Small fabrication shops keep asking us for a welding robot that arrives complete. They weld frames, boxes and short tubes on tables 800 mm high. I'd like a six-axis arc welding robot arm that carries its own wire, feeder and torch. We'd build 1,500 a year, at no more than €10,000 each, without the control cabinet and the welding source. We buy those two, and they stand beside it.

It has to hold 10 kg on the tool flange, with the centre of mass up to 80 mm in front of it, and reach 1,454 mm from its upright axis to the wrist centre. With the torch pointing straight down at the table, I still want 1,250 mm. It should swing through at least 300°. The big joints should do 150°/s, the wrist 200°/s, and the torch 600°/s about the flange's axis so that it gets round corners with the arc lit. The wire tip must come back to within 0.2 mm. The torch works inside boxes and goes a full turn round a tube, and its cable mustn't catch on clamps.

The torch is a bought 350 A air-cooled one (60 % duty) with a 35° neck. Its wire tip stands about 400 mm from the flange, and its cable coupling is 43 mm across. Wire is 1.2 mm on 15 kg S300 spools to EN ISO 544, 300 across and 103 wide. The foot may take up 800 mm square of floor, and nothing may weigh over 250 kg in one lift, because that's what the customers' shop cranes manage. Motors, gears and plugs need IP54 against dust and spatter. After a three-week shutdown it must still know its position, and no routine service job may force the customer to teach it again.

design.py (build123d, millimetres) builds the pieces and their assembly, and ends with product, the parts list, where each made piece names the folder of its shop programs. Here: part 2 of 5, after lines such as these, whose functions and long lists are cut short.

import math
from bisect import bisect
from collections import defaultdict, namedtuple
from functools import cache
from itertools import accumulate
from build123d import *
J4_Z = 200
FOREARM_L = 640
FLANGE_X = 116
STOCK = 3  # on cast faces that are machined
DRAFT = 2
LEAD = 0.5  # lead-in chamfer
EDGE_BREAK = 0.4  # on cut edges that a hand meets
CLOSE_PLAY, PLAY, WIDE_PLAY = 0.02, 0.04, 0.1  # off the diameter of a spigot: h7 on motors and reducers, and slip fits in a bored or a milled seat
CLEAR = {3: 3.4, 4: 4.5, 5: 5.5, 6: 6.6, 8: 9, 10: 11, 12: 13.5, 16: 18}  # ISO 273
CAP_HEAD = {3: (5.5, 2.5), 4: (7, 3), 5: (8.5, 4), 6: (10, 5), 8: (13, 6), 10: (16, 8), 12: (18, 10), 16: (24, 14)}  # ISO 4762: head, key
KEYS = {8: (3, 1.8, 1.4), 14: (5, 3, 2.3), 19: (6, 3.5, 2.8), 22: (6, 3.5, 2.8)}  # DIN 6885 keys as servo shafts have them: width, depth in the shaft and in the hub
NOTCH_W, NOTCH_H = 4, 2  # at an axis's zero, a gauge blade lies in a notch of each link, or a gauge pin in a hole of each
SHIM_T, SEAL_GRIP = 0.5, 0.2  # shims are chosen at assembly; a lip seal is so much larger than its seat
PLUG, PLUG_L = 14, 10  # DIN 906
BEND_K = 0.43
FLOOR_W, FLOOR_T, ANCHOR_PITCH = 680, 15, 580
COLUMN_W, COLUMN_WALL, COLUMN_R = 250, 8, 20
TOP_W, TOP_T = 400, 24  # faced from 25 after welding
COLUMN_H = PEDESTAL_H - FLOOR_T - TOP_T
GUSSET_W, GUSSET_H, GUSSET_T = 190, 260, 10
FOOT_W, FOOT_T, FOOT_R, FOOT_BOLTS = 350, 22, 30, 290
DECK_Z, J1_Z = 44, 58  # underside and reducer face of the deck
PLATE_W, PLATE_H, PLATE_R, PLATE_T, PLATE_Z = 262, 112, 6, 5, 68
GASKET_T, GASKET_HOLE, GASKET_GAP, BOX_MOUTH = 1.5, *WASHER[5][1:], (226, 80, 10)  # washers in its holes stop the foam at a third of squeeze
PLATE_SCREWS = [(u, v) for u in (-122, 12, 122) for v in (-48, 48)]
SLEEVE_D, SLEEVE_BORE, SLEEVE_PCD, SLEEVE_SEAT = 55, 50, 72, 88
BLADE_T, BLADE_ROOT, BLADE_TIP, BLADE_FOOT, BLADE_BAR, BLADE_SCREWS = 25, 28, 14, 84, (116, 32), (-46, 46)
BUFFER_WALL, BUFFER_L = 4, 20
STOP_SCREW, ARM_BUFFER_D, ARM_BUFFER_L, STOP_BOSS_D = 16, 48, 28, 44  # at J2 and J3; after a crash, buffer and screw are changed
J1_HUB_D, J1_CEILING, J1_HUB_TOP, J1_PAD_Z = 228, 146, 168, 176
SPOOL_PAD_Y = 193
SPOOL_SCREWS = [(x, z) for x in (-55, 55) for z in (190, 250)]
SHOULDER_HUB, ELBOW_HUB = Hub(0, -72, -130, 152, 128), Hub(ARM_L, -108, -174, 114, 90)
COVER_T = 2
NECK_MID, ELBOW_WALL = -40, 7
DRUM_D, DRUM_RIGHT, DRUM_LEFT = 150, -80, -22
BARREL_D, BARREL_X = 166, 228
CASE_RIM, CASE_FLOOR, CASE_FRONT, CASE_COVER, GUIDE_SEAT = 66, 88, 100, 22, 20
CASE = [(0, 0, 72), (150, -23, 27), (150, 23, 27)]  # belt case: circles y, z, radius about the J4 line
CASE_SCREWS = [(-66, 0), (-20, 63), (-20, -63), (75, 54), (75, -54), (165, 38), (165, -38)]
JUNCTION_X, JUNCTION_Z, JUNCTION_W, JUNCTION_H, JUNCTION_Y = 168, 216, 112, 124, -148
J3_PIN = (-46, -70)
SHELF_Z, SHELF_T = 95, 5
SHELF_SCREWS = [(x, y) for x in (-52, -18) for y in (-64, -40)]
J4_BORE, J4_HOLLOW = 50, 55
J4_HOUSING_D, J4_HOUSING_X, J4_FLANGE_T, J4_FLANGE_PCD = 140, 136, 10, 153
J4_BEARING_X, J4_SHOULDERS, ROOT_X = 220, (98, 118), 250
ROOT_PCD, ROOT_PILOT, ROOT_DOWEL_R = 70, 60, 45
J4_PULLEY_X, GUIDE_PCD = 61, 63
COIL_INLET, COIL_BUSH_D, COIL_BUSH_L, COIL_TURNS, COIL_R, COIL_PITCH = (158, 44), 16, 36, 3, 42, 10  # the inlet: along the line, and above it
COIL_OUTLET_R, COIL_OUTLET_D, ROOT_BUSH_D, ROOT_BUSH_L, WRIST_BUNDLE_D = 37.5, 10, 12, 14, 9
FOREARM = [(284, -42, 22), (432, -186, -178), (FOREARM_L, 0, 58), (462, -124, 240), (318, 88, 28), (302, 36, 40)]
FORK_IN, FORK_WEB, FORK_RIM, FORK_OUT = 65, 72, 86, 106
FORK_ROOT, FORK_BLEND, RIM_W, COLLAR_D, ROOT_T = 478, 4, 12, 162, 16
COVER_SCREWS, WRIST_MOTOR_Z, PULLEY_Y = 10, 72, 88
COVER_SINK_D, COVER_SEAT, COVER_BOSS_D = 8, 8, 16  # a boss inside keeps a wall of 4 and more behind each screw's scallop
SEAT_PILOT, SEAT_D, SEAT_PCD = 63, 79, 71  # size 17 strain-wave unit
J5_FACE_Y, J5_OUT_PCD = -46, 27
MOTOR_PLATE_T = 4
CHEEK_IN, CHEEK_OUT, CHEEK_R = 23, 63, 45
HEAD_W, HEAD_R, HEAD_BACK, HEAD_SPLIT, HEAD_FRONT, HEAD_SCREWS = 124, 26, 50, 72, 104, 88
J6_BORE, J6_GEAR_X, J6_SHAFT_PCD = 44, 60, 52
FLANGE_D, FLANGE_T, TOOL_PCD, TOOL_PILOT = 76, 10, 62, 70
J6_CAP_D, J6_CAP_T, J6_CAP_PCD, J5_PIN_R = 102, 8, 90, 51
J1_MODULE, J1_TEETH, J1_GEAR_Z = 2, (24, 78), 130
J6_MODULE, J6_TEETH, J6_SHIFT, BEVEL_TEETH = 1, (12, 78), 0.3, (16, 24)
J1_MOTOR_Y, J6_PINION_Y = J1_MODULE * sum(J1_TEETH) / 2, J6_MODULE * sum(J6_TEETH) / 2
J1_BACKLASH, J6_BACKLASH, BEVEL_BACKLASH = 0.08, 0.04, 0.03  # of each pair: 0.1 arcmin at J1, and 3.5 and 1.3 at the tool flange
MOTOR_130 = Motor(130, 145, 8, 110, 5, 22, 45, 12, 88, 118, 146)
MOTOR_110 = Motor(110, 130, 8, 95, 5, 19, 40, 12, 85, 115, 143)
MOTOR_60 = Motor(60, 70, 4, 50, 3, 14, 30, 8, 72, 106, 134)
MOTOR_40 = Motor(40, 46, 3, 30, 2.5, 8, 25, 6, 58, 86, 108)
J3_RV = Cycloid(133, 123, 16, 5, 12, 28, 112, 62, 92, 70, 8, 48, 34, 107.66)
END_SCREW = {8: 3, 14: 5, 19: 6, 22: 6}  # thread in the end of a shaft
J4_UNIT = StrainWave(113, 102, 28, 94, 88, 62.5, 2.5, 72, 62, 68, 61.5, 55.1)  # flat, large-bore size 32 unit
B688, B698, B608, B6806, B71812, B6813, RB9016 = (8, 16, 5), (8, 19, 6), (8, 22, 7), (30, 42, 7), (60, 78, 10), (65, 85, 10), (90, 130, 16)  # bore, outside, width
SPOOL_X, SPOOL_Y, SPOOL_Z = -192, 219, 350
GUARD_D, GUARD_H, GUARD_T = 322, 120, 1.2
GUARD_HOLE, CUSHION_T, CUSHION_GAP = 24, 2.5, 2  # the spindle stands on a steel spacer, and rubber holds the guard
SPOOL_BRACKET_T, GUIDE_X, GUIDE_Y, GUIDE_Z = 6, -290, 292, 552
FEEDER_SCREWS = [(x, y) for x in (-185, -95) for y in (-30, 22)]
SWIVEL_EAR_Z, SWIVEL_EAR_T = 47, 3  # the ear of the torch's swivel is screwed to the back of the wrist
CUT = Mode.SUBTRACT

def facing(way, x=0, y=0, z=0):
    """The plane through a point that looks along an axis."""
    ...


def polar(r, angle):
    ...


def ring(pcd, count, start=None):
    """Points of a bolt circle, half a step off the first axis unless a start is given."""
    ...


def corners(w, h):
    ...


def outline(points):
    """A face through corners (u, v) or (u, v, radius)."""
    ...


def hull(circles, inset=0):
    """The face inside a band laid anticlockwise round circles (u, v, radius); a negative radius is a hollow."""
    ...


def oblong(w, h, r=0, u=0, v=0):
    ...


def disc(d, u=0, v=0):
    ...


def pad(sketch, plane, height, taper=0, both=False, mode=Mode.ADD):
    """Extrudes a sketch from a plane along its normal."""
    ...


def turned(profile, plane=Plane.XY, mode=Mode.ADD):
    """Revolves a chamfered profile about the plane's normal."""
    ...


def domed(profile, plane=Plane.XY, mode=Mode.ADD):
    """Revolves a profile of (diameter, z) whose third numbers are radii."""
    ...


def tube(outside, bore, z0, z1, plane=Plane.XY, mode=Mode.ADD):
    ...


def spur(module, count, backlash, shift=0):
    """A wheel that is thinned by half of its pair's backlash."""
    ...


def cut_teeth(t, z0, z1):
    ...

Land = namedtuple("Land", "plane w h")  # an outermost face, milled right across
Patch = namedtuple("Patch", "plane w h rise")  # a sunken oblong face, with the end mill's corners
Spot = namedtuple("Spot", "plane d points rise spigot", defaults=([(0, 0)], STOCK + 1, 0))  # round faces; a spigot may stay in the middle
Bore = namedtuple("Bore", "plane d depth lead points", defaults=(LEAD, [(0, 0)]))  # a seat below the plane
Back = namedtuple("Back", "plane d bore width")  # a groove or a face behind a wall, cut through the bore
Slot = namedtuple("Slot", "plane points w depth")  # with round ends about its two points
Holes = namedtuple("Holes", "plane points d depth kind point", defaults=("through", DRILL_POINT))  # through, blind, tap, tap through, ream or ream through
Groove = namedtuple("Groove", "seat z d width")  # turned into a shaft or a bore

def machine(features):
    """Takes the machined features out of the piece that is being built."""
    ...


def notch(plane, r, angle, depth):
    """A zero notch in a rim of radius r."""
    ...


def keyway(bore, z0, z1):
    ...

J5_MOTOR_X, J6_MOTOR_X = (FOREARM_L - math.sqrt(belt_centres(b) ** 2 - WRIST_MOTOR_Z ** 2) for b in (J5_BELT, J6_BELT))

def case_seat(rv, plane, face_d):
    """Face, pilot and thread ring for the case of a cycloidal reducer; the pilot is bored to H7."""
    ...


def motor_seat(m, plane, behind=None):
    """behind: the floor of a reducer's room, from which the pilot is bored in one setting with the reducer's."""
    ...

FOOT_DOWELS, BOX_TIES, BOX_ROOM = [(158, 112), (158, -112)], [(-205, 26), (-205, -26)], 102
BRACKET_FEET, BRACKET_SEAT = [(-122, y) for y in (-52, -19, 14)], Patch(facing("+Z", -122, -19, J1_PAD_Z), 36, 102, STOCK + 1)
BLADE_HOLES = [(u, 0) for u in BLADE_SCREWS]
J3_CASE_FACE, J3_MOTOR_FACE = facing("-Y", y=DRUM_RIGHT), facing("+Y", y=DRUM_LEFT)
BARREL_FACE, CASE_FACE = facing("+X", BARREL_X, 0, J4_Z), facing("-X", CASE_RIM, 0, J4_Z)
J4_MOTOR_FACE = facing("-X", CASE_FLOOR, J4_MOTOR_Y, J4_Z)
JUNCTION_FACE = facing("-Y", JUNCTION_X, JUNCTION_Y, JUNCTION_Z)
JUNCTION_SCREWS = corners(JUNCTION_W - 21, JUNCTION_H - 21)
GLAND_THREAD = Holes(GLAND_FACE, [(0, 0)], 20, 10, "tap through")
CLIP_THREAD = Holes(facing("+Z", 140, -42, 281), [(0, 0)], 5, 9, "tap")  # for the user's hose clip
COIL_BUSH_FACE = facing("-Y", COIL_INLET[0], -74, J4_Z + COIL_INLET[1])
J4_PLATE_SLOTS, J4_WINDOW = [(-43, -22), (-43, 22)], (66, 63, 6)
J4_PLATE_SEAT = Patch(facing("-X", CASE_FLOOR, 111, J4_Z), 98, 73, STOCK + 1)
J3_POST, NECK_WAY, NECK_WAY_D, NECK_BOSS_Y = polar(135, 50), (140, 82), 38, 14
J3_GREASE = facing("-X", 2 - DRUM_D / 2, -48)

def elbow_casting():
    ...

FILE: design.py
ELBOW_CUTS = [
    *case_seat(J3_RV, J3_CASE_FACE, DRUM_D + 4), Spot(J3_CASE_FACE, 28, [J3_POST]), Holes(J3_CASE_FACE, [J3_POST], 8, 16, "tap"),
    Holes(J3_CASE_FACE, [J3_PIN], 6, NECK_MID - DRUM_RIGHT, "ream through"), Slot(facing("+Z", BARREL_X - 13, 0, J4_Z + 93), [(-14, 0), (14, 0)], NOTCH_W, NOTCH_H),
    Land(JUNCTION_FACE, JUNCTION_W + 6, JUNCTION_H + 6), Holes(JUNCTION_FACE, JUNCTION_SCREWS, 4, 10, "tap"),
    *motor_seat(MOTOR_110, J3_MOTOR_FACE, J3_CASE_FACE.offset(-37)), Spot(J3_GREASE, 18, rise=8), Holes(J3_GREASE, [(0, 0)], 5, 21), Holes(J3_GREASE, [(0, 0)], 6, 9, "tap"),
    Land(BARREL_FACE, BARREL_D + 4, BARREL_D + 4), Bore(BARREL_FACE, J4_HOUSING_D, 30, 1), Holes(BARREL_FACE, ring(J4_FLANGE_PCD, 8), 5, 13, "tap"),
    Patch(facing("-X", CASE_RIM, 52, J4_Z), 256, 146, STOCK + 1), Holes(CASE_FACE, CASE_SCREWS, 4, 10, "tap"),
    Holes(COIL_BUSH_FACE, [(0, 0)], COIL_BUSH_D, 26, point=180),
    J4_PLATE_SEAT, Holes(J4_MOTOR_FACE, J4_PLATE_SLOTS, 5, CASE_FRONT - CASE_FLOOR, "tap through"),
    Patch(facing("+Z", -35, -46, SHELF_Z), 66, 66, 24), Holes(facing("+Z", z=SHELF_Z), SHELF_SCREWS, 8, 18, "tap")]


def make_elbow_housing():
    with BuildPart() as part:
        add(elbow_casting())
        machine([*ELBOW_CUTS, CLIP_THREAD, GLAND_THREAD])
    return part.part


@cache
def belt_cover_casting():
    with BuildPart() as part:
        pad(hull(CASE), facing("+Z", z=-STOCK), CASE_COVER + STOCK, 3)
        fillet(part.edges().group_by(Axis.Z)[-1], 8)
        with BuildPart(mode=CUT) as room:
            pad(hull(CASE, RIM_W - 1), facing("+Z", z=-STOCK), CASE_COVER + STOCK - 6, 3)
            fillet(room.edges().group_by(Axis.Z)[-1], 3)
        pad(disc(J4_BORE - 1), facing("+Z", z=CASE_COVER - 7), 8, -3, mode=CUT)
    return part.part


BELT_COVER_CUTS = [
    Land(facing("-Z", 52), 256, 150), Holes(facing("-Z"), CASE_SCREWS, CLEAR[4], CASE_COVER),
    Spot(facing("+Z", z=CASE_COVER - 5), 16, CASE_SCREWS, 6), Spot(facing("+Z", z=GUIDE_SEAT), 76), Bore(facing("+Z", z=GUIDE_SEAT), J4_BORE + 4, 5),
    Holes(facing("+Z", z=GUIDE_SEAT), ring(GUIDE_PCD, 4), 3, GUIDE_SEAT - CASE_COVER + 6, "tap through")]


def make_belt_cover():
    with BuildPart() as part:
        add(belt_cover_casting())
        machine(BELT_COVER_CUTS)
    return part.part


# ======== Forearm ========
SIDES = {"+Y": 1, "-Y": -1}
RIM_INSET = FORK_RIM * math.tan(math.radians(1.5))
SIDE_FACE = (480, 26, 440, 184)  # middle and size of what is faced for a cover
ROOT_FACE, ROOT_DOWEL = facing("-X", ROOT_X), polar(ROOT_DOWEL_R, 22.5)
WRIST_PLATE_SLOTS = [(-15, -35), (15, -35)]
WRIST_MOTORS = {"-Y": J5_MOTOR_X, "+Y": J6_MOTOR_X}
ARCH_Z, WRIST_TIE_X, WRIST_WAY_X, WRIST_WAY_D = 44, 308, (J5_MOTOR_X + J6_MOTOR_X) / 2, 25
FORK_THREADS = Holes(facing("+Z", FORK_ROOT + 14, 0, 113), [(0, -60), (0, 60)], 5, 10, "tap")  # for the user's hose clips
WRIST_TIE_THREAD = Holes(facing("-Z", WRIST_TIE_X, 0, ARCH_Z), [(0, 0)], 5, 9, "tap")


def side_view(points, way):
    """Points (x, z) as they lie on a plane that looks along +Y or -Y."""
    return [(x, -SIDES[way] * z) for x, z in points]


@cache
def cover_screws(out=0):
    """Along the middle of the rim, or so much further out."""
    rim = hull(FOREARM, (RIM_W + RIM_INSET) / 2).outer_wire()
    places = [rim.position_at(t := (k + 0.2) / COVER_SCREWS) + rim.tangent_at(t).rotate(Axis.Z, -90) * out for k in range(COVER_SCREWS)]
    return [(round(p.X, 1), round(p.Y, 1)) for p in places]


@cache
def forearm_casting():
    with BuildPart() as part:
        pad(hull(FOREARM), facing("-Y"), FORK_RIM + STOCK, 1.5, both=True)
        domed([(0, -STOCK), (COLLAR_D, -STOCK), (COLLAR_D, 22, 12), (120, 44), (0, 44)], facing("+X", ROOT_X))
        pad(outline([(720, -FORK_IN), (720, FORK_IN), (FORK_ROOT + 62, FORK_IN, 120), (FORK_ROOT, 34, 50), (FORK_ROOT, -34, 50), (FORK_ROOT + 62, -FORK_IN, 120)]), facing("+Z", z=-100), 250, mode=CUT)
        fillet([edge for edge in part.edges() if (box := edge.bounding_box()).min.X > FORK_ROOT - 1 and box.size.X > 0.01 and abs(box.center().Y) < FORK_IN + 0.1], FORK_BLEND)
        pad(outline([(-FORK_IN + 1, -100), (FORK_IN - 1, -100), (FORK_IN - 1, 20, 10), (36, ARCH_Z, 10), (-36, ARCH_Z, 10), (-FORK_IN + 1, 20, 10)]), facing("+X", ROOT_X + ROOT_T + STOCK), 300, mode=CUT)  # arch over the cable
        pad(outline([(276, 50, 6), (468, 50, 8), (468, 106, 8), (306, 106, 12)]), facing("-Y"), FORK_IN - 1, both=True, mode=CUT)  # motor room
        for way, side in SIDES.items():  # belt trough, motor window, service window and seat of each beam
            pad(hull(FOREARM, RIM_W), facing("-Y", y=side * (FORK_WEB + 19)), side * 20, DRAFT, mode=CUT)
            x, other = WRIST_MOTORS[way], J5_MOTOR_X + J6_MOTOR_X - WRIST_MOTORS[way]
            web = facing("-Y", y=side * FORK_WEB)
            for u, v in WRIST_PLATE_SLOTS:
                pad(disc(18, x + u, WRIST_MOTOR_Z + v), web, 2, both=True)
            pad(disc(SEAT_D + 3, FOREARM_L), web, 2, both=True)
            for window in (oblong(49, 45, 3, x, WRIST_MOTOR_Z), oblong(52, 42, 8, other, WRIST_MOTOR_Z + 1), disc(SEAT_PILOT - 5, FOREARM_L)):
                pad(window, web.offset(-side * 3), side * 13, DRAFT, mode=CUT)
        tube(J4_HOLLOW - 6, 0, -30, 5, ROOT_FACE, CUT)
        pad(disc(WRIST_WAY_D, WRIST_WAY_X), facing("+Z", z=ARCH_Z - 8), 19, mode=CUT)  # way for the motor wires
        pad(disc(12, WRIST_TIE_X), facing("+Z", z=ARCH_Z + 3), 12, DRAFT)  # boss of their saddle
    return part.part


def beam_cuts(way):
    side = SIDES[way]
    rim, seat, motor = facing(way, y=side * FORK_RIM), facing(way, FOREARM_L, side * FORK_WEB), facing(way, WRIST_MOTORS[way], side * FORK_WEB, WRIST_MOTOR_Z)
    return [Land(facing(way, SIDE_FACE[0], side * FORK_RIM, SIDE_FACE[1]), *SIDE_FACE[2:]), Holes(rim, side_view(cover_screws(), way), 4, 10, "tap"),
            Spot(seat, SEAT_D + 6), Bore(seat, SEAT_PILOT, FORK_WEB - FORK_IN + 1), Holes(seat, ring(SEAT_PCD, 6), 4, FORK_WEB - FORK_IN, "tap through"),
            Spot(motor, 20, side_view(WRIST_PLATE_SLOTS, way)), Holes(motor, side_view(WRIST_PLATE_SLOTS, way), 4, 10, "tap")]


FOREARM_CUTS = [
    *beam_cuts("+Y"), *beam_cuts("-Y"), Holes(facing("-Y", FOREARM_L, -FORK_RIM), [(J5_PIN_R, 0)], 4, FORK_RIM - FORK_IN, "ream through"),
    Land(ROOT_FACE, COLLAR_D + 4, COLLAR_D + 4), Bore(ROOT_FACE, J4_HOLLOW, ROOT_T + STOCK + 1, 0), Bore(ROOT_FACE, ROOT_PILOT, 5), notch(ROOT_FACE, COLLAR_D / 2, -90, 10),
    Holes(ROOT_FACE, ring(ROOT_PCD, 8), CLEAR[6], ROOT_T + STOCK), Holes(ROOT_FACE, [(ROOT_DOWEL[0], -ROOT_DOWEL[1])], 6, 8, "ream"), Back(ROOT_FACE.offset(-ROOT_T), 84, J4_HOLLOW, STOCK + 1),
    Holes(ROOT_FACE, [(0, -COIL_OUTLET_R)], ROOT_BUSH_D, ROOT_T + STOCK)]


def make_forearm():
    with BuildPart() as part:
        add(forearm_casting())
        machine([*FOREARM_CUTS, FORK_THREADS, WRIST_TIE_THREAD])
    return part.part


@cache
def side_cover_casting(way):
    """About the J5 axis, with its rim on y = 0."""
    depth, back = FORK_OUT - FORK_RIM + STOCK, facing("-Y", -FOREARM_L, STOCK)
    with BuildPart() as part:
        pad(hull(FOREARM, RIM_INSET), back, depth, 5)
        fillet(part.edges().group_by(Axis.Y)[0], 11)
        with BuildPart(mode=CUT) as room:
            pad(hull(FOREARM, RIM_W), back, depth - 4, 3)
            fillet(room.edges().group_by(Axis.Y)[0], 3)
            for at in cover_screws():
                pad(disc(COVER_BOSS_D, *at), back, depth, -DRAFT, mode=CUT)
        if way == "+Y":
            mirror(about=Plane.XZ, mode=Mode.REPLACE)
    return part.part


def side_cover_cuts(way):
    back, depth = "-Y" if way == "+Y" else "+Y", FORK_OUT - FORK_RIM
    return [Land(facing(back, SIDE_FACE[0] - FOREARM_L, 0, SIDE_FACE[1]), *SIDE_FACE[2:]), Holes(facing(back, -FOREARM_L), side_view(cover_screws(), back), CLEAR[4], depth),
            *(Slot(facing(way, -FOREARM_L, SIDES[way] * depth), side_view(ends, way), COVER_SINK_D, depth - COVER_SEAT) for ends in zip(cover_screws(COVER_SINK_D), cover_screws()))]


def make_side_cover(way):
    with BuildPart() as part:
        add(side_cover_casting(way))
        machine(side_cover_cuts(way))
    return part.part


def make_left_cover():
    return make_side_cover("+Y")


def make_right_cover():
    return make_side_cover("-Y")


# ======== Wrist ========
LEFT_CHEEK, RIGHT_CHEEK, HEAD_FACE = facing("+Y", y=CHEEK_OUT), facing("-Y", y=-CHEEK_OUT), facing("+X", HEAD_SPLIT)
# The pinion's preloaded pair of bearings is clamped on a shoulder by a retainer and takes the bevel wheel's thrust; a third bearing floats
PINION_BEARING_X, RETAINER_T, RETAINER_D, RETAINER_EAR, RETAINER_SCREWS = (25, 45), 2, 23, 9, [(0, -15.5), (0, 15.5)]
RETAINER_NIP = 0.2  # the pair stands proud of its seat by more than the widths scatter, so that the retainer always bears on it
RETAINER_POCKET = 16  # wide enough to open bluntly into the gear's room
RETAINER_X, PINION_SEAT_L = PINION_BEARING_X[1] + 2 * B698[2], 24
PINION_FACE, RETAINER_SINK = facing("+X", RETAINER_X - RETAINER_NIP, J6_PINION_Y), HEAD_SPLIT - RETAINER_X + RETAINER_NIP
# The head swings on its dowel: the eccentric pin moves the J6 gear 0.1 either way to set the backlash, and the four screws then clamp it
HEAD_DOWEL, HEAD_ECCENTRIC, ECCENTRIC_THROW, ECCENTRIC_D, ECCENTRIC_TIP = (-22, 51), (-22, -51), 0.2, 8, 5
BEVEL_ROOM, TRUNNION_Y, TRUNNION_PCD = 47, 58, 55
TRUNNION_FACE, SWIVEL_FACE = facing("+Y", y=TRUNNION_Y - SHIM_T), facing("-X", HEAD_BACK, 0, SWIVEL_EAR_Z)
WRIST_GREASE = facing("+Y", J6_GEAR_X + 3, CHEEK_OUT - 3, RETAINER_SCREWS[1][1])


@cache
def wrist_casting():
    with BuildPart() as part:
        pad(oblong(HEAD_W, HEAD_W, HEAD_R), facing("-X", HEAD_SPLIT + STOCK), HEAD_SPLIT + STOCK - HEAD_BACK, 3)
        fillet(part.edges().group_by(Axis.X)[0], 10)
        with BuildPart() as cheeks:
            pad(hull([(0, 0, CHEEK_R), (80, -43, 6), (80, 43, 6)]), facing("-Y"), CHEEK_OUT + 5, both=True)
            pad(oblong(2 * (CHEEK_OUT + 5), 2 * CHEEK_R + 16, 16), facing("-X", HEAD_SPLIT + STOCK), 125, 1.5, mode=Mode.INTERSECT)
            pad(outline([(-60, -CHEEK_IN - 2), (HEAD_BACK + 2, -CHEEK_IN + 1), (HEAD_BACK + 2, CHEEK_IN - 1), (-60, CHEEK_IN + 2)]), Plane.XY, 70, both=True, mode=CUT)
        turned([(0, 5), (78, 5), (76, -10), (J6_BORE, -10), (J6_BORE - 3, -26), (0, -26)], HEAD_FACE, CUT)
    return part.part


WRIST_CUTS = [
    Land(HEAD_FACE, HEAD_W + 16, HEAD_W + 4), Bore(HEAD_FACE, 84, HEAD_SPLIT - J6_GEAR_X + 1), Bore(HEAD_FACE, RETAINER_D + 1, RETAINER_SINK, 0, [(J6_PINION_Y, 0)]),
    Bore(facing("+X", J6_GEAR_X - 1), 62, 7), Bore(facing("+X", J6_GEAR_X - 8), J6_BORE + 2, 6, 0),
    Bore(PINION_FACE, B698[1], 2 * B698[2] - RETAINER_NIP, 0.3), Bore(facing("+X", PINION_BEARING_X[1], J6_PINION_Y), B688[1], PINION_SEAT_L, 0),
    Slot(HEAD_FACE, [(J6_PINION_Y, v) for _, v in RETAINER_SCREWS], RETAINER_POCKET, RETAINER_SINK), Holes(PINION_FACE, RETAINER_SCREWS, 3, 8, "tap"),
    Holes(HEAD_FACE, corners(HEAD_SCREWS, HEAD_SCREWS), 5, 11, "tap"), Holes(HEAD_FACE, [HEAD_DOWEL], 4, 6, "ream"),
    Slot(HEAD_FACE, [(HEAD_ECCENTRIC[0], HEAD_ECCENTRIC[1] + v) for v in (-1, 1)], ECCENTRIC_TIP, STOCK + 1),
    Land(facing("+Y", 14, CHEEK_OUT), 126, 110), Bore(LEFT_CHEEK, SEAT_PILOT, CHEEK_OUT - TRUNNION_Y + SHIM_T, 0),
    Spot(WRIST_GREASE, 12, rise=3), Holes(WRIST_GREASE, [(0, 0)], 6, 12, "tap through"),
    Bore(TRUNNION_FACE, BEVEL_ROOM, TRUNNION_Y - SHIM_T - CHEEK_IN + 2), Holes(TRUNNION_FACE, ring(TRUNNION_PCD, 6), 3, 9, "tap"),
    Spot(facing("+Y", y=J5_FACE_Y + 10), 40, rise=15),
    Land(facing("-Y", 14, -CHEEK_OUT), 126, 110), Bore(RIGHT_CHEEK, SEAT_PILOT + 3, CHEEK_OUT + J5_FACE_Y - 3, 0), Bore(facing("-Y", y=J5_FACE_Y - 3), 38, 3),
    Holes(facing("-Y", y=J5_FACE_Y), ring(J5_OUT_PCD, 6), CLEAR[5], 10), Holes(RIGHT_CHEEK, [(J5_PIN_R, 0)], 4, 8, "ream")]
SWIVEL_THREAD = Holes(SWIVEL_FACE, [(0, 0)], 4, 10, "tap")
BEVEL_ACCESS = Holes(facing("-X", -CHEEK_R, J6_PINION_Y), [(0, 0)], PLUG, 23, "tap through")  # a straight driver reaches the bevel wheel's screw


def make_wrist_housing():
    with BuildPart() as part:
        add(wrist_casting())
        machine([*WRIST_CUTS, BEVEL_ACCESS, SWIVEL_THREAD])
    return part.part


HEAD_L = HEAD_FRONT - HEAD_SPLIT
HEAD_STACK, CAP_FACE = 2 + 2 * B71812[2] + SHIM_T, facing("+Z", z=HEAD_L - J6_CAP_T)  # shoulder, bearings and shim


@cache
def wrist_head_casting():
    with BuildPart() as part:
        pad(oblong(HEAD_W, HEAD_W, HEAD_R), facing("+Z", z=-STOCK), HEAD_L + STOCK, DRAFT)
        fillet(part.edges().group_by(Axis.Z)[-1], 4)
        turned([(0, -5), (67, -5), (72, HEAD_L + 2), (0, HEAD_L + 2)], mode=CUT)
    return part.part


WRIST_HEAD_CUTS = [
    Land(facing("-Z"), HEAD_W + 4, HEAD_W + 4), Holes(facing("-Z"), corners(HEAD_SCREWS, HEAD_SCREWS), CLEAR[5], HEAD_L), Holes(facing("-Z", *HEAD_DOWEL), [(0, 0)], 4, 7, "ream"),
    Holes(facing("-Z", *HEAD_ECCENTRIC), [(0, 0)], ECCENTRIC_D, 8, "ream"), Holes(facing("-Z", *HEAD_ECCENTRIC), [(0, 0)], CLEAR[5], HEAD_L),
    Bore(facing("+Z", z=HEAD_L), J6_CAP_D + 0.4, J6_CAP_T, 0), Bore(CAP_FACE, B71812[1], HEAD_L - J6_CAP_T - 2), Bore(facing("+Z", z=2), 73, 2.5, 0), Holes(CAP_FACE, ring(J6_CAP_PCD, 6, 0), 4, 10, "tap"),
    Spot(facing("+Z", z=HEAD_L - 6), 10, corners(HEAD_SCREWS, HEAD_SCREWS), 7)]


def make_wrist_head():
    with BuildPart() as part:
        add(wrist_head_casting())
        machine(WRIST_HEAD_CUTS)
    return part.part


# ======== Plate and sheet ========
Fold = namedtuple("Fold", "start t radius")  # a right-angle bend upward that begins at v = start


def allowance(fold):
    return math.pi / 2 * (fold.radius + BEND_K * fold.t)


def beyond(fold, height):
    """Where a height on the flange, measured from the underside, lies in the flat."""
    return fold.start + allowance(fold) + height - fold.t - fold.radius


def pierced(blank, *holes):
    return Face(blank.outer_wire(), [hole.outer_wire() for hole in holes])


def discs(d, points):
    return [disc(d, *p) for p in points]


def slots(screw, points):
    return [hull([(u - 2, v, CLEAR[screw] / 2), (u + 2, v, CLEAR[screw] / 2)]) for u, v in points]


def plate(flat, t, cuts=(), broken=False):
    with BuildPart() as part:
        pad(flat, Plane.XY, t)
        if broken:
            chamfer([edge for face in part.faces().filter_by(Plane.XY) for edge in face.outer_wire().edges()], EDGE_BREAK)
        machine(cuts)
    return part.part


def folded(flat, fold, cuts=()):
    end, outside = fold.start + allowance(fold), fold.radius + fold.t
    web, flange = flat & oblong(2000, 2000, v=fold.start - 1000), flat & oblong(2000, 2000, v=end + 1000)
    span = (flat & oblong(2000, 1, v=fold.start + 1)).bounding_box()
    with BuildPart() as part:
        pad(web, Plane.XY, fold.t)
        revolve(facing("-Y", y=fold.start) * oblong(span.size.X, fold.t, 0, span.center().X, fold.t / 2), Axis((0, fold.start, outside), (1, 0, 0)), 90)
        pad(flange, facing("-Y", 0, fold.start + outside, outside - end), fold.t)
        machine(cuts)
    return part.part


FLOOR_TOOLING = Holes(facing("+Z", z=FLOOR_T), corners(200, 200), CLEAR[6], FLOOR_T)  # inside the column; held by these while its edges are broken


def floor_plate_flat():
    return pierced(oblong(FLOOR_W, FLOOR_W, 40), *discs(22, corners(ANCHOR_PITCH, ANCHOR_PITCH)), disc(40))


def make_floor_plate():
    return plate(floor_plate_flat(), FLOOR_T, [FLOOR_TOOLING], broken=True)


def make_column():
    inside = COLUMN_W - 2 * COLUMN_WALL
    return plate(pierced(oblong(COLUMN_W, COLUMN_W, COLUMN_R), oblong(inside, inside, COLUMN_R - COLUMN_WALL)), COLUMN_H)


def gusset_flat():
    return outline([(15, 0), (GUSSET_W, 0), (GUSSET_W, 20), (20, GUSSET_H), (0, GUSSET_H), (0, 15)])


def make_gusset():
    return plate(gusset_flat(), GUSSET_T)


TOP_FACE = facing("+Z", z=TOP_T)
TOP_THREADS, TOP_DOWELS = Holes(TOP_FACE, corners(FOOT_BOLTS, FOOT_BOLTS), 16, TOP_T, "tap through"), Holes(TOP_FACE, FOOT_DOWELS, 10, 14, "blind")
TOP_HOLD = corners(326, 180)
TOP_TOOLING = [Holes(TOP_FACE, TOP_HOLD, CLEAR[6], TOP_T), Holes(TOP_FACE.offset(1), TOP_HOLD, 13, 9, "blind", 118)]  # held by these while it is faced


def top_plate_flat():
    return pierced(oblong(TOP_W, TOP_W, 20), disc(30, 70))  # vent of the column


def make_top_plate():
    return plate(top_plate_flat(), TOP_T, [*TOP_TOOLING, TOP_THREADS, TOP_DOWELS], broken=True)


# Terminals on the plate at the back of the base
HEAVY_SOCKETS, SOCKET_SCREWS = {"Power socket": -88, "Heavy-duty socket": -24}, corners(32, 83)  # size 10B bulkhead housings
LEVER_W, SOCKET_KEY = 57, (5, 2)  # over their locking levers; width and height of the two noses that keep a round socket from turning
WELD_SOCKET, FEEDER_SOCKET, GAS_SOCKET, EARTH_STUD = (31, -21), (96, -20), (68, -20), (-56, -26)
HATCH, HATCH_MOUTH, HATCH_SIZE, HATCH_SCREWS = (59, 21), (54, 30, 1), (86, 42, 6), [(-35, 0), (35, 0)]  # the battery comes out on its own
TERMINAL_PLATE_CUTS = [Holes(facing("+Z", z=PLATE_T), [(u + a, b) for u in HEAVY_SOCKETS.values() for a, b in SOCKET_SCREWS], 4, PLATE_T, "tap through"),
                       Holes(facing("+Z", *HATCH, PLATE_T), HATCH_SCREWS, 5, PLATE_T, "tap through"), Holes(facing("+Z", z=PLATE_T), [EARTH_STUD], 5, PLATE_T)]

GASKETS = {"Terminal gasket": ((PLATE_W, PLATE_H, PLATE_R), BOX_MOUTH, PLATE_SCREWS), "Battery gasket": (HATCH_SIZE, HATCH_MOUTH, HATCH_SCREWS)}


def keyed(d, u=0, v=0, play=0):
    width, height = SOCKET_KEY
    return (disc(d + play, u, v) + oblong(width + play, d + 2 * height + play, 0, u, v)).face()


def terminal_plate_flat():
    return pierced(oblong(PLATE_W, PLATE_H, PLATE_R), *discs(CLEAR[5], PLATE_SCREWS), *(oblong(35, 65, 2, u) for u in HEAVY_SOCKETS.values()),
                   keyed(28, *WELD_SOCKET, 0.4), keyed(20, *FEEDER_SOCKET, 0.4), disc(14.4, *GAS_SOCKET), oblong(*HATCH_MOUTH, *HATCH))


def make_terminal_plate():
    return plate(terminal_plate_flat(), PLATE_T, TERMINAL_PLATE_CUTS)


def make_gasket(name):
    size, mouth, holes = GASKETS[name]
    return plate(pierced(oblong(*size), oblong(*mouth), *discs(GASKET_HOLE, holes)), GASKET_T)


def battery_cover_flat():
    return pierced(oblong(*HATCH_SIZE), *discs(CLEAR[5], HATCH_SCREWS))


def make_battery_cover():
    return plate(battery_cover_flat(), COVER_T)


TRAY_FOLD, TRAY_L = Fold(-7, 3, 4), 128
BOARD_W, BOARD_L, BOARD_T, BOARD_V, BOARD_LIFT = 44, 56, 1.6, -96, 8
BOARD_HOLES, PACK_V = corners(BOARD_W - 8, BOARD_L - 8), -36
PACK_SCREWS = [(-21, PACK_V), (21, PACK_V)]
BATTERY_TRAY_CUTS = [Holes(facing("+Z", z=TRAY_FOLD.t), PACK_SCREWS, 3, TRAY_FOLD.t, "tap through"), Holes(facing("+Z", 0, BOARD_V, TRAY_FOLD.t), BOARD_HOLES, 4.2, TRAY_FOLD.t)]


def battery_tray_flat():
    top = beyond(TRAY_FOLD, 24)
    return outline([(-25, -TRAY_L, 4), (25, -TRAY_L, 4), (25, top, 4), (-25, top, 4)])


def make_battery_tray():
    return folded(battery_tray_flat(), TRAY_FOLD, BATTERY_TRAY_CUTS)


def make_battery_board():
    return plate(pierced(oblong(BOARD_W, BOARD_L), *discs(3.2, BOARD_HOLES)), BOARD_T)


# The robot is lifted by three slings, from the two eyes of this bracket and an eyebolt on the shoulder ring, with the spool off, J2 at -32 and J3 at -40
CABLE_FOLD, LIFTING_EYES, LIFTING_EYE_Z = Fold(-100, 8, 18), (88, -56), 378
BRACKET_X = CABLE_FOLD.start + CABLE_FOLD.radius + CABLE_FOLD.t
WAIST_POSTS, BRACKET_TIE = [(-10, 392), (-66, 300)], (46, 366)  # y and z
WAIST_TIES, WAIST_RISE, WAIST_SCREWS = (54, 82), 36, [(0, 0), (24, 0)]
CABLE_BRACKET_CUTS = [Holes(facing("+Y", -y, BRACKET_X, z - J1_PAD_Z), [(v, u) for u, v in WAIST_SCREWS], 8, CABLE_FOLD.t, "tap through") for y, z in WAIST_POSTS]


def cable_bracket_flat():
    """Stands across the back of the bowl; u runs to the right."""
    up = lambda z: beyond(CABLE_FOLD, z - J1_PAD_Z)
    blank = outline([(-30, -140, 6), (80, -140, 24), (80, up(300), 40), (86, up(340), 40), (86, up(408), 8), (-118, up(408), 8), (-118, up(345), 20), (-156, up(320), 10), (-156, up(288), 4), (-95, up(262), 30), (-30, up(220), 20)])
    return pierced(blank, *discs(CLEAR[10], [(-y, x) for x, y in BRACKET_FEET]), *discs(30, [(-y, up(LIFTING_EYE_Z)) for y in LIFTING_EYES]), oblong(110, 52, 20, -14, up(308)),
                   *(oblong(8, 12, 3, side - BRACKET_TIE[0], up(BRACKET_TIE[1])) for side in (-9, 9)))


def make_cable_bracket():
    return folded(cable_bracket_flat(), CABLE_FOLD, CABLE_BRACKET_CUTS)


STAY_FOLD, STAY_W, STAY_TIES = Fold(11, 6, 10), 24, (112, 142)
CABLE_STAY_CUTS = [Holes(facing("-Z"), [(0, 0)], CLEAR[8], STAY_FOLD.t)]


def tie_slots(heights, u=0):
    return [oblong(9, 6, 2, u, beyond(STAY_FOLD, height + side)) for height in heights for side in (-8, 8)]


def cable_stay_flat():
    top = beyond(STAY_FOLD, STAY_TIES[1] + 18)
    return pierced(outline([(-STAY_W / 2, -12, 8), (STAY_W / 2, -12, 8), (STAY_W / 2, top, 6), (-STAY_W / 2, top, 6)]), *tie_slots(STAY_TIES))


def make_cable_stay():
    return folded(cable_stay_flat(), STAY_FOLD, CABLE_STAY_CUTS)


WAIST_STAY_CUTS = [Holes(facing("-Z"), WAIST_SCREWS, CLEAR[8], STAY_FOLD.t)]


def waist_stay_flat():
    """One holds both bundles upright over J1's bore, and one keeps them clear of the arm as they come down; u runs down."""
    out, low, high = lambda height: beyond(STAY_FOLD, height), STAY_W / 2 - WAIST_RISE, -STAY_W / 2 - WAIST_RISE
    foot, tip = WAIST_SCREWS[1][0] + STAY_W / 2, out(WAIST_TIES[1] + 18)
    blank = outline([(-STAY_W / 2, -12, 8), (foot, -12, 8), (foot, out(32), 6), (low, out(44), 8), (low, tip, 6), (high, tip, 6), (high, out(36), 6), (-STAY_W / 2, out(26), 6)])
    return pierced(blank, *tie_slots(WAIST_TIES, -WAIST_RISE))


def make_waist_stay():
    return folded(waist_stay_flat(), STAY_FOLD, WAIST_STAY_CUTS)


BLADE_L = J1_PAD_Z - BLADE_FOOT
STOP_BLADE_CUTS = [Holes(facing("+Y", 0, BLADE_BAR[1], BLADE_T / 2), BLADE_HOLES, CLEAR[12], BLADE_BAR[1])]


def stop_blade_flat():
    """A bar that lies on the seat at v = 0, and a stem whose taper spreads the bend over its length."""
    half = [(BLADE_TIP / 2, -BLADE_L, 2), (BLADE_TIP / 2, BUFFER_L - BLADE_L, 40), (BLADE_ROOT / 2, 0, 8), (BLADE_BAR[0] / 2, 0, 2), (BLADE_BAR[0] / 2, BLADE_BAR[1], 2)]
    return outline(half + [(-u, v, r) for u, v, r in reversed(half)])


def make_stop_blade():
    return plate(stop_blade_flat(), BLADE_T, STOP_BLADE_CUTS)


SPOOL_FOLD = Fold(GUIDE_Z - SPOOL_BRACKET_T - 8, SPOOL_BRACKET_T, 8)


def spool_bracket_flat():
    """u runs to the rear."""
    u, guide = -GUIDE_X, beyond(SPOOL_FOLD, GUIDE_Y - SPOOL_PAD_Y)
    blank = outline([(-75, 172, 12), (95, 172, 70), (235, 305, 60), (u + 25, 470, 60), (u + 25, guide + 24, 16), (u - 25, guide + 24, 16), (u - 25, 480, 40), (205, 405, 40), (145, 385, 40), (75, 268, 40), (-75, 268, 12)])
    return pierced(blank, *discs(CLEAR[8], SPOOL_SCREWS), disc(CLEAR[12], -SPOOL_X, SPOOL_Z), disc(16.4, u, guide))


def make_spool_bracket():
    return folded(spool_bracket_flat(), SPOOL_FOLD)


FEEDER_FOLD = Fold(42, SHELF_T, 6)


def feeder_bracket_flat():
    """A shelf with a deep cheek on the left; u runs to the rear."""
    down = lambda depth: beyond(FEEDER_FOLD, depth)
    blank = outline([(8, -76, 6), (75, -76, 20), (120, -48, 20), (280, -48, 10), (280, down(26), 4), (180, down(28), 70), (118, down(92), 12), (72, down(92), 6), (72, down(32), 8), (34, down(32), 6), (34, -28, 6), (8, -28, 6)])
    return pierced(blank, *discs(CLEAR[8], [(-x, y) for x, y in SHELF_SCREWS]), *discs(CLEAR[6], [(-x, y) for x, y in FEEDER_SCREWS]))


def make_feeder_bracket():
    return folded(feeder_bracket_flat(), FEEDER_FOLD)


def hub_cover_flat(hub):
    return pierced(disc(hub.d), *discs(CLEAR[4], ring(hub.d - 12, 4)))


def make_shoulder_cover():
    return plate(hub_cover_flat(SHOULDER_HUB), COVER_T)


def make_elbow_cover():
    return plate(hub_cover_flat(ELBOW_HUB), COVER_T)


def junction_cover_flat():
    return pierced(oblong(JUNCTION_W, JUNCTION_H, 20), *discs(CLEAR[4], JUNCTION_SCREWS))


def make_junction_cover():
    return plate(junction_cover_flat(), COVER_T)


def motor_plate_cuts(m):
    return [Holes(facing("+Z", z=MOTOR_PLATE_T), ring(m.pcd, 4), m.screw, MOTOR_PLATE_T, "tap through")]


def j4_motor_plate_flat():  # the slots tension the belt; on liquid gasket, it shuts the window at any setting
    return pierced(oblong(92, 71, 12, -8), disc(MOTOR_60.pilot + 0.3), *slots(5, J4_PLATE_SLOTS))


def make_j4_motor_plate():
    return plate(j4_motor_plate_flat(), MOTOR_PLATE_T, motor_plate_cuts(MOTOR_60))


def wrist_motor_plate_flat():
    return pierced(oblong(48, 64, 4, 0, -10), disc(MOTOR_40.pilot + 0.3), *slots(4, WRIST_PLATE_SLOTS))


def make_wrist_motor_plate():
    return plate(wrist_motor_plate_flat(), MOTOR_PLATE_T, motor_plate_cuts(MOTOR_40))


def pinion_retainer_flat():
    low, high = ((*p, RETAINER_EAR / 2) for p in RETAINER_SCREWS)
    return pierced((disc(RETAINER_D) + hull([low, high])).face(), disc(B688[1]), *discs(CLEAR[3], RETAINER_SCREWS))


def make_pinion_retainer():
    return plate(pinion_retainer_flat(), RETAINER_T)


# The output bearings come preloaded, and shims let covers and flanges clamp their rings. J4's inner shim also matches the drive ring to the housing's length,
# and the bevel shim sets the depth of the bevel pinion
SHIMS = {"J4 outer shim": (119, 129.6), "J4 inner shim": (90.4, 98), "J6 outer shim": (72, 77.6), "J6 inner shim": (60.3, 65), "Bevel shim": (47.3, 62.4, *ring(TRUNNION_PCD, 6))}


def shim_flat(name):
    bore, outside, *holes = SHIMS[name]
    return pierced(disc(outside), disc(bore), *discs(CLEAR[3], holes))


def make_shim(name):
    return plate(shim_flat(name), SHIM_T)


GUARD_BORE = Holes(facing("-Z"), [(0, 0)], GUARD_HOLE, GUARD_T + 1)
GUARD_WINDOW = Slot(facing("+Y", 107, 136), [(0, -62), (0, -94)], 36, 44)  # the wire runs free from any turn of the coil, full or empty


def guard_profile(inset=0):
    return [(0, inset), (GUARD_D - 13 - 2 * inset, inset, 12 - inset), (GUARD_D - 2 * inset, GUARD_H), (0, GUARD_H)]


def make_spool_guard():
    with BuildPart() as part:
        domed(guard_profile())
        domed(guard_profile(GUARD_T), mode=CUT)
        machine([GUARD_BORE, GUARD_WINDOW])
    return part.part


# ======== Turned pieces ========
# Profiles are diameter, z and chamfer, from the bore at the low end outward
KEY_L = 8


def key_seat(shaft, z):
    width, depth, _ = KEYS[shaft]
    return Slot(facing("+X", shaft / 2 + 0.2, 0, z), [(0, side * (KEY_L - width) / 2) for side in (-1, 1)], width, depth + 0.2)


def cross_hole(d, z, pin):
    return Holes(facing("+X", d / 2 + 0.5, 0, z), [(0, 0)], pin, d + 1, "ream through")


def turned_piece(profile, cuts=(), teeth=None, groove=None):
    with BuildPart() as part:
        turned(profile)
        if groove:
            tube(*sorted((groove.d, 2 * groove.seat - groove.d), reverse=True), groove.z, groove.z + groove.width, mode=CUT)
        if teeth:
            cut_teeth(*teeth)
        machine(cuts)
    return part.part


SLEEVE_L = J1_HUB_TOP + 6 - DECK_Z
CABLE_SLEEVE = [(SLEEVE_BORE, -4, 2), (84, -4, LEAD), (84, 0), (SLEEVE_D - PLAY, 0), (SLEEVE_D - PLAY, SLEEVE_L, 1), (SLEEVE_BORE, SLEEVE_L, 1)]
SLEEVE_GROOVE, SLEEVE_CORD = Groove(SLEEVE_D, 7, 52.6, 2), 1.5  # an O-ring keeps J1's grease in
CABLE_SLEEVE_CUTS = [Holes(facing("-Z", z=-4), ring(SLEEVE_PCD, 4), CLEAR[4], 4)]


def make_cable_sleeve():
    return turned_piece(CABLE_SLEEVE, CABLE_SLEEVE_CUTS, groove=SLEEVE_GROOVE)


# Liners with rounded mouths keep the greased harnesses off the metal; their third numbers are radii
LINER_GRIP = 0.1
LINERS = {"Waist liner": [(47, -66, 1), (SLEEVE_BORE + LINER_GRIP, -66), (SLEEVE_BORE + LINER_GRIP, 0), (58, 0), (58, 4, 1), (47, 4, 3.8)],
          "Forearm liner": [(J4_BORE, -76, 1), (J4_HOLLOW - 0.4, -76, 1), (J4_HOLLOW - 0.4, -12), (J4_HOLLOW + LINER_GRIP, -10), (J4_HOLLOW + LINER_GRIP, 0), (59.4, 0), (59.4, 8), (J4_BORE, 8, 4.5)]}


def make_liner(name):
    with BuildPart() as part:
        domed(LINERS[name])
    return part.part


SHAFT_SHOULDER = 9
PINION_L = MOTOR_130.shaft_l - SHAFT_SHOULDER + 1  # proud of the shaft, so that the end washer clamps it
J1_PINION_TEETH = (spur(J1_MODULE, J1_TEETH[0], J1_BACKLASH), PINION_L - 14, PINION_L)
J1_PINION = [(22, 0, LEAD), (38, 0, LEAD), (38, PINION_L - 14), (52, PINION_L - 14, LEAD), (52, PINION_L, LEAD), (22, PINION_L, LEAD)]


def make_j1_pinion():
    with BuildPart() as part:
        turned(J1_PINION)
        cut_teeth(*J1_PINION_TEETH)
        keyway(MOTOR_130.shaft, 0, PINION_L)
    return part.part


def spacer(outside, bore, length):
    return [(bore, 0), (outside, 0, 0.2) if length > 2 else (outside, 0), (outside, length, 0.2), (bore, length)]


END_WASHERS = {22: ("End washer", 30, 3), 14: ("Roll end washer", 20, 3), 8: ("Wrist end washer", 12, 1.5)}  # by shaft: name, outside, thickness


def end_washer(shaft):
    _, outside, t = END_WASHERS[shaft]
    return spacer(outside, CLEAR[END_SCREW[shaft]], t)


def make_end_washer(shaft):
    return turned_piece(end_washer(shaft))


J4_FLANGE_Z, J4_SHOULDER, J4_WALL = BARREL_X - J4_HOUSING_X, J4_BEARING_X - J4_HOUSING_X, 12
J4_HOUSING_L = J4_FLANGE_Z + J4_FLANGE_T
J4_HOUSING = [(J4_UNIT.pilot, 0, LEAD), (132, 0, 1), (132, J4_FLANGE_Z - 34), (J4_HOUSING_D - WIDE_PLAY, J4_FLANGE_Z - 28), (J4_HOUSING_D - WIDE_PLAY, J4_FLANGE_Z), (BARREL_D, J4_FLANGE_Z, LEAD),
              (BARREL_D, J4_HOUSING_L, LEAD), (RB9016[1], J4_HOUSING_L, 1), (RB9016[1], J4_SHOULDER), (J4_SHOULDERS[1], J4_SHOULDER), (J4_SHOULDERS[1], J4_WALL), (J4_UNIT.pilot, J4_WALL, LEAD)]
J4_HOUSING_CUTS = [Holes(facing("+Z", z=J4_HOUSING_L), ring(J4_FLANGE_PCD, 8), CLEAR[5], J4_FLANGE_T), Holes(facing("-Z"), ring(J4_UNIT.pcd, 12), 4, J4_WALL, "tap through"),
                   Holes(facing("-X", -57, COIL_INLET[1], COIL_INLET[0] - J4_HOUSING_X), [(0, 0)], COIL_BUSH_D + 2, 33, point=180)]


def make_j4_bearing_housing():
    return turned_piece(J4_HOUSING, J4_HOUSING_CUTS)


J4_SEAL_COVER = [(J4_SHOULDERS[1], SHIM_T - 2), (RB9016[1] - PLAY, SHIM_T - 2, 0.3), (RB9016[1] - PLAY, 0), (BARREL_D, 0, LEAD), (BARREL_D, 10, LEAD), (125, 10, 1), (125, 2), (J4_SHOULDERS[1], 2)]
J4_SEAL_COVER_CUTS = [Holes(facing("+Z", z=10), ring(J4_FLANGE_PCD, 8), CLEAR[5], 10), Spot(facing("+Z", z=4), 10, ring(J4_FLANGE_PCD, 8), 6)]


def make_j4_seal_cover():
    return turned_piece(J4_SEAL_COVER, J4_SEAL_COVER_CUTS)


J4_SHAFT_L, SHAFT_SINK, SHAFT_SCREWS = ROOT_X - J4_BEARING_X, 6, ring(J4_UNIT.out_pcd, 8, 90)[1:]
J4_SHAFT = [(ROOT_PILOT, 1, LEAD), (RB9016[0], 1, 1), (RB9016[0], RB9016[2]), (J4_SHOULDERS[0], RB9016[2]), (J4_SHOULDERS[0], RB9016[2] + 2), (105, RB9016[2] + 2, 1), (105, J4_SHAFT_L, 1),
            (ROOT_PILOT - PLAY, J4_SHAFT_L), (ROOT_PILOT - PLAY, J4_SHAFT_L + 4, LEAD), (J4_HOLLOW, J4_SHAFT_L + 4, LEAD), (J4_HOLLOW, 6), (ROOT_PILOT, 6)]
J4_SHAFT_CUTS = [Holes(facing("+Z", z=J4_SHAFT_L), ring(ROOT_PCD, 8), 6, 16, "tap"), Holes(facing("+Z", z=J4_SHAFT_L), [ROOT_DOWEL], 6, 8, "ream"),
                 Holes(facing("+Z", z=J4_SHAFT_L), SHAFT_SCREWS, CLEAR[5], J4_SHAFT_L - 1), Spot(facing("+Z", z=J4_SHAFT_L - SHAFT_SINK), 10, SHAFT_SCREWS, SHAFT_SINK),
                 Holes(facing("+Z", z=J4_SHAFT_L), [(0, COIL_OUTLET_R)], COIL_OUTLET_D, J4_SHAFT_L - 1)]


def make_j4_shaft():
    return turned_piece(J4_SHAFT, J4_SHAFT_CUTS)


J4_RING_X = J4_HOUSING_X + J4_UNIT.face
RING_L, RING_FLOOR, RING_SCREWS = J4_BEARING_X - SHIM_T - J4_RING_X, 8, ring(J4_UNIT.out_pcd, 8)
RING_TOP = RING_L + 1  # the step centres the shim
J4_DRIVE_RING = [(J4_HOLLOW, -2, LEAD), (J4_UNIT.recess - CLOSE_PLAY, -2, LEAD), (J4_UNIT.recess - CLOSE_PLAY, 0), (85, 0, LEAD), (85, 16), (90, 24), (90, RING_L - 11), (J4_SHOULDERS[0], RING_L - 11, 2), (J4_SHOULDERS[0], RING_L, LEAD),
                 (RB9016[0] - WIDE_PLAY, RING_L), (RB9016[0] - WIDE_PLAY, RING_TOP, 0.3), (ROOT_PILOT - CLOSE_PLAY, RING_TOP), (ROOT_PILOT - CLOSE_PLAY, RING_L + 6, LEAD), (J4_HOLLOW, RING_L + 6, LEAD)]
RING_WAIST = Groove(90, 14, 60, RING_L - 26)
RING_FLANGE_T = RING_TOP - RING_WAIST.z - RING_WAIST.width
J4_DRIVE_RING_CUTS = [Holes(facing("+Z", z=RING_TOP), RING_SCREWS, 9.5, RING_TOP - RING_FLOOR, "blind", 180), Holes(facing("+Z", z=RING_TOP), SHAFT_SCREWS, 5, RING_FLANGE_T, "tap through"),
                      Holes(facing("+Z", z=RING_TOP), [(0, COIL_OUTLET_R)], ROOT_BUSH_D, RING_FLANGE_T), Holes(facing("-Z"), RING_SCREWS, CLEAR[5], RING_FLOOR)]


def make_j4_drive_ring():
    return turned_piece(J4_DRIVE_RING, J4_DRIVE_RING_CUTS, groove=RING_WAIST)


GUIDE_L = ROOT_X + ROOT_T + LINERS["Forearm liner"][0][1] - 1 - (CASE_RIM - GUIDE_SEAT)
GUIDE_TUBE = [(J4_BORE, -GUIDE_L, LEAD), (J4_BORE + 3.2, -GUIDE_L, LEAD), (J4_BORE + 3.2, -7), (J4_BORE + 4 - PLAY, -6), (J4_BORE + 4 - PLAY, 0), (73, 0), (73, 4, 1), (J4_BORE, 4, 3)]
GUIDE_TUBE_CUTS = [Holes(facing("+Z", z=4), ring(GUIDE_PCD, 4), CLEAR[3], 4)]


def make_guide_tube():
    return turned_piece(GUIDE_TUBE, GUIDE_TUBE_CUTS)


WRIST_PULLEY_Z, WRIST_HUB_L, HUB_PROUD = PULLEY_Y - FORK_WEB, 9.5, 0.5
J5_SEAT, J5_BACK = FORK_WEB + J5_FACE_Y, 33  # from the reducer's output face
J5_CAP_L = PULLEY_Y - 2 + J5_FACE_Y - J5_BACK
J5_CAP_SEAT = J5_CAP_L - 1  # its lip takes the wave generator's thrust
J5_INPUT_CAP = [(B688[1], -1.5, 0.3), (48 - PLAY, -1.5, 0.3), (48 - PLAY, 0), (SEAT_D, 0, 0.3), (SEAT_D, 4, 0.3), (26, 4), (26, J5_CAP_L + 1, LEAD), (13.5, J5_CAP_L + 1), (13.5, J5_CAP_SEAT), (B688[1], J5_CAP_SEAT)]
J5_INPUT_CAP_CUTS = [Holes(facing("+Z", z=4), ring(SEAT_PCD, 6), CLEAR[4], 4)]


def make_j5_input_cap():
    return turned_piece(J5_INPUT_CAP, J5_INPUT_CAP_CUTS)


JOURNAL, SLIP_8, WAVE_SEAT = B688[0] + 0.004, B688[0] - 0.005, B688[0] + 0.025  # k5, h6 and s6
J5_SHAFT_Z = 11
J5_PULLEY_Z = PULLEY_Y + J5_FACE_Y - J5_SHAFT_Z


def pulley_end(z):
    """The end of a shaft whose pulley starts at z: its profile, and its key seat and thread."""
    top = z + WRIST_HUB_L - HUB_PROUD
    return [(JOURNAL, z - 1), (SLIP_8, z - 0.5), (SLIP_8, top, 0.3), (0, top)], [key_seat(8, z + KEY_L / 2 + 0.2), Holes(facing("+Z", z=top), [(0, 0)], END_SCREW[8], 7, "tap")]


J5_SHAFT_END, J5_INPUT_SHAFT_CUTS = pulley_end(J5_PULLEY_Z)
J5_INPUT_SHAFT = [(0, 0), (JOURNAL, 0, 0.3), (JOURNAL, 8), (WAVE_SEAT, 8.5), (WAVE_SEAT, 20), (10, 20), (10, 23), (JOURNAL, 23), *J5_SHAFT_END]


def make_j5_input_shaft():
    return turned_piece(J5_INPUT_SHAFT, J5_INPUT_SHAFT_CUTS)


SEAT_TOP, SEAT_FOOT, TRUNNION_Z = WRIST_PULLEY_Z - 1, TRUNNION_Y - FORK_WEB, -3
INPUT_BEARING_Z = (-4, SEAT_TOP - B608[2])  # back to back on the rib between them, which takes the bevel pinion's thrust
J6_INPUT_SEAT = [(30, SEAT_FOOT - 3, LEAD), (BEVEL_ROOM - CLOSE_PLAY, SEAT_FOOT - 3, 0.3), (BEVEL_ROOM - CLOSE_PLAY, SEAT_FOOT), (SEAT_PILOT - 1, SEAT_FOOT, 0.3), (SEAT_PILOT - 1, SEAT_FOOT + 4, 0.3), (40, SEAT_FOOT + 4),
                 (40, TRUNNION_Z - 1, LEAD), (33, TRUNNION_Z - 1), (33, TRUNNION_Z), (B6806[0] + 0.01, TRUNNION_Z), (B6806[0] + 0.01, 4.5), (29, 5), (29, SEAT_TOP, LEAD),
                 (B608[1], SEAT_TOP, 0.3), (B608[1], INPUT_BEARING_Z[1]), (19, INPUT_BEARING_Z[1]), (19, INPUT_BEARING_Z[0] + B608[2]), (B608[1], INPUT_BEARING_Z[0] + B608[2]), (B608[1], -8, 0.3), (30, -8)]
J6_INPUT_SEAT_CUTS = [Holes(facing("+Z", z=SEAT_FOOT + 4), ring(TRUNNION_PCD, 6), CLEAR[3], 4)]
CAP_LIP = TRUNNION_Z + B6806[2] + 0.8  # the outer ring floats, as the reducer's bearing locates the wrist
J5_BEARING_CAP = [(B6806[1], -6, LEAD), (SEAT_PILOT - PLAY, -6, LEAD), (SEAT_PILOT - PLAY, 0), (SEAT_D, 0, 0.3), (SEAT_D, 6, 0.3), (39, 6), (39, CAP_LIP), (B6806[1], CAP_LIP)]
J5_BEARING_CAP_CUTS = [Holes(facing("+Z", z=6), ring(SEAT_PCD, 6), CLEAR[4], 6)]


def make_j5_bearing_cap():
    return turned_piece(J5_BEARING_CAP, J5_BEARING_CAP_CUTS)


def make_j6_input_seat():
    return turned_piece(J6_INPUT_SEAT, J6_INPUT_SEAT_CUTS)


J6_SHAFT_END, J6_INPUT_SHAFT_CUTS = pulley_end(WRIST_PULLEY_Z)
J6_INPUT_SHAFT = [(0, -18), (6, -18, 0.3), (6, -6), (12, -6), (12, INPUT_BEARING_Z[0]), (JOURNAL, INPUT_BEARING_Z[0]), *J6_SHAFT_END]
INPUT_PIN_Z = -10
J6_INPUT_PIN_HOLE = cross_hole(6, INPUT_PIN_Z, 2)


def make_j6_input_shaft():
    return turned_piece(J6_INPUT_SHAFT, [*J6_INPUT_SHAFT_CUTS, J6_INPUT_PIN_HOLE])


BEVEL_HUB_X = 21
SPACERS = {"Input spacer": spacer(12, 8.2, INPUT_BEARING_Z[1] - INPUT_BEARING_Z[0] - B608[2]), "Pinion spacer": spacer(10.4, 8.2, PINION_BEARING_X[1] - PINION_BEARING_X[0] - B688[2]),
           "Bevel spacer": spacer(10.4, 8.2, PINION_BEARING_X[0] - BEVEL_HUB_X), "Wave spacer": spacer(10.4, 8.2, 3),  # these four are ground to length in grades, which a bench gauge picks
           "Pulley spacer": spacer(12, 8.2, WRIST_PULLEY_Z - SEAT_TOP), "Spindle spacer": spacer(GUARD_HOLE - 0.4, 12.5, GUARD_T + CUSHION_GAP),
           "Stop sleeve": spacer(CAP_HEAD[STOP_SCREW][0], STOP_SCREW + 0.4, ARM_BUFFER_L - STOP_SCREW)}


def make_spacer(name):
    return turned_piece(SPACERS[name])


J6_PINION_TEETH, J6_GEAR_TEETH = (spur(J6_MODULE, J6_TEETH[0], J6_BACKLASH, J6_SHIFT), 0, 11), (spur(J6_MODULE, J6_TEETH[1], J6_BACKLASH, -J6_SHIFT), 0, 10)
PINION_END, PINION_JOURNAL, PINION_SHOULDER = -53, PINION_BEARING_X[0] - J6_GEAR_X, RETAINER_X - J6_GEAR_X
J6_PINION_SHAFT = [(0, PINION_END), (SLIP_8, PINION_END, 0.3), (SLIP_8, PINION_JOURNAL - 1), (JOURNAL, PINION_JOURNAL - 0.5), (JOURNAL, PINION_SHOULDER), (9.8, PINION_SHOULDER), (9.8, 0),
                   (J6_PINION_TEETH[0].tip, 0), (J6_PINION_TEETH[0].tip, 11), (0, 11)]
J6_PINION_SHAFT_CUTS = [key_seat(8, BEVEL_HUB_X - J6_GEAR_X - KEY_L / 2 - 0.2), Holes(facing("-Z", z=PINION_END), [(0, 0)], END_SCREW[8], 7, "tap")]


def make_j6_pinion_shaft():
    return turned_piece(J6_PINION_SHAFT, J6_PINION_SHAFT_CUTS, J6_PINION_TEETH)


J6_SHAFT_L = FLANGE_X - FLANGE_T - J6_GEAR_X
J6_OUTPUT_SHAFT = [(J6_BORE, -7.5, 1), (50, -7.5, 1), (50, 0), (J6_GEAR_TEETH[0].tip, 0), (J6_GEAR_TEETH[0].tip, 10), (65, 10), (65, 14), (B71812[0] + 0.01, 14), (B71812[0] + 0.01, 34),
                   (B71812[0] - PLAY, 34.5), (B71812[0] - PLAY, J6_SHAFT_L, LEAD), (J6_BORE, J6_SHAFT_L, LEAD)]
FLANGE_DOWEL = polar(J6_SHAFT_PCD / 2, 160)
J6_OUTPUT_SHAFT_CUTS = [Holes(facing("+Z", z=J6_SHAFT_L), ring(J6_SHAFT_PCD, 6, 0), 3, 8, "tap"), Holes(facing("+Z", z=J6_SHAFT_L), [FLANGE_DOWEL], 3, 5, "ream")]


def make_j6_output_shaft():
    return turned_piece(J6_OUTPUT_SHAFT, J6_OUTPUT_SHAFT_CUTS, J6_GEAR_TEETH)


CAP_SPIGOT = HEAD_STACK - HEAD_L + J6_CAP_T
J6_BEARING_CAP = [(72, CAP_SPIGOT), (B71812[1] - PLAY, CAP_SPIGOT, 0.3), (B71812[1] - PLAY, 0), (J6_CAP_D, 0, LEAD), (J6_CAP_D, J6_CAP_T, LEAD), (78, J6_CAP_T, LEAD), (78, 2), (72, 2)]
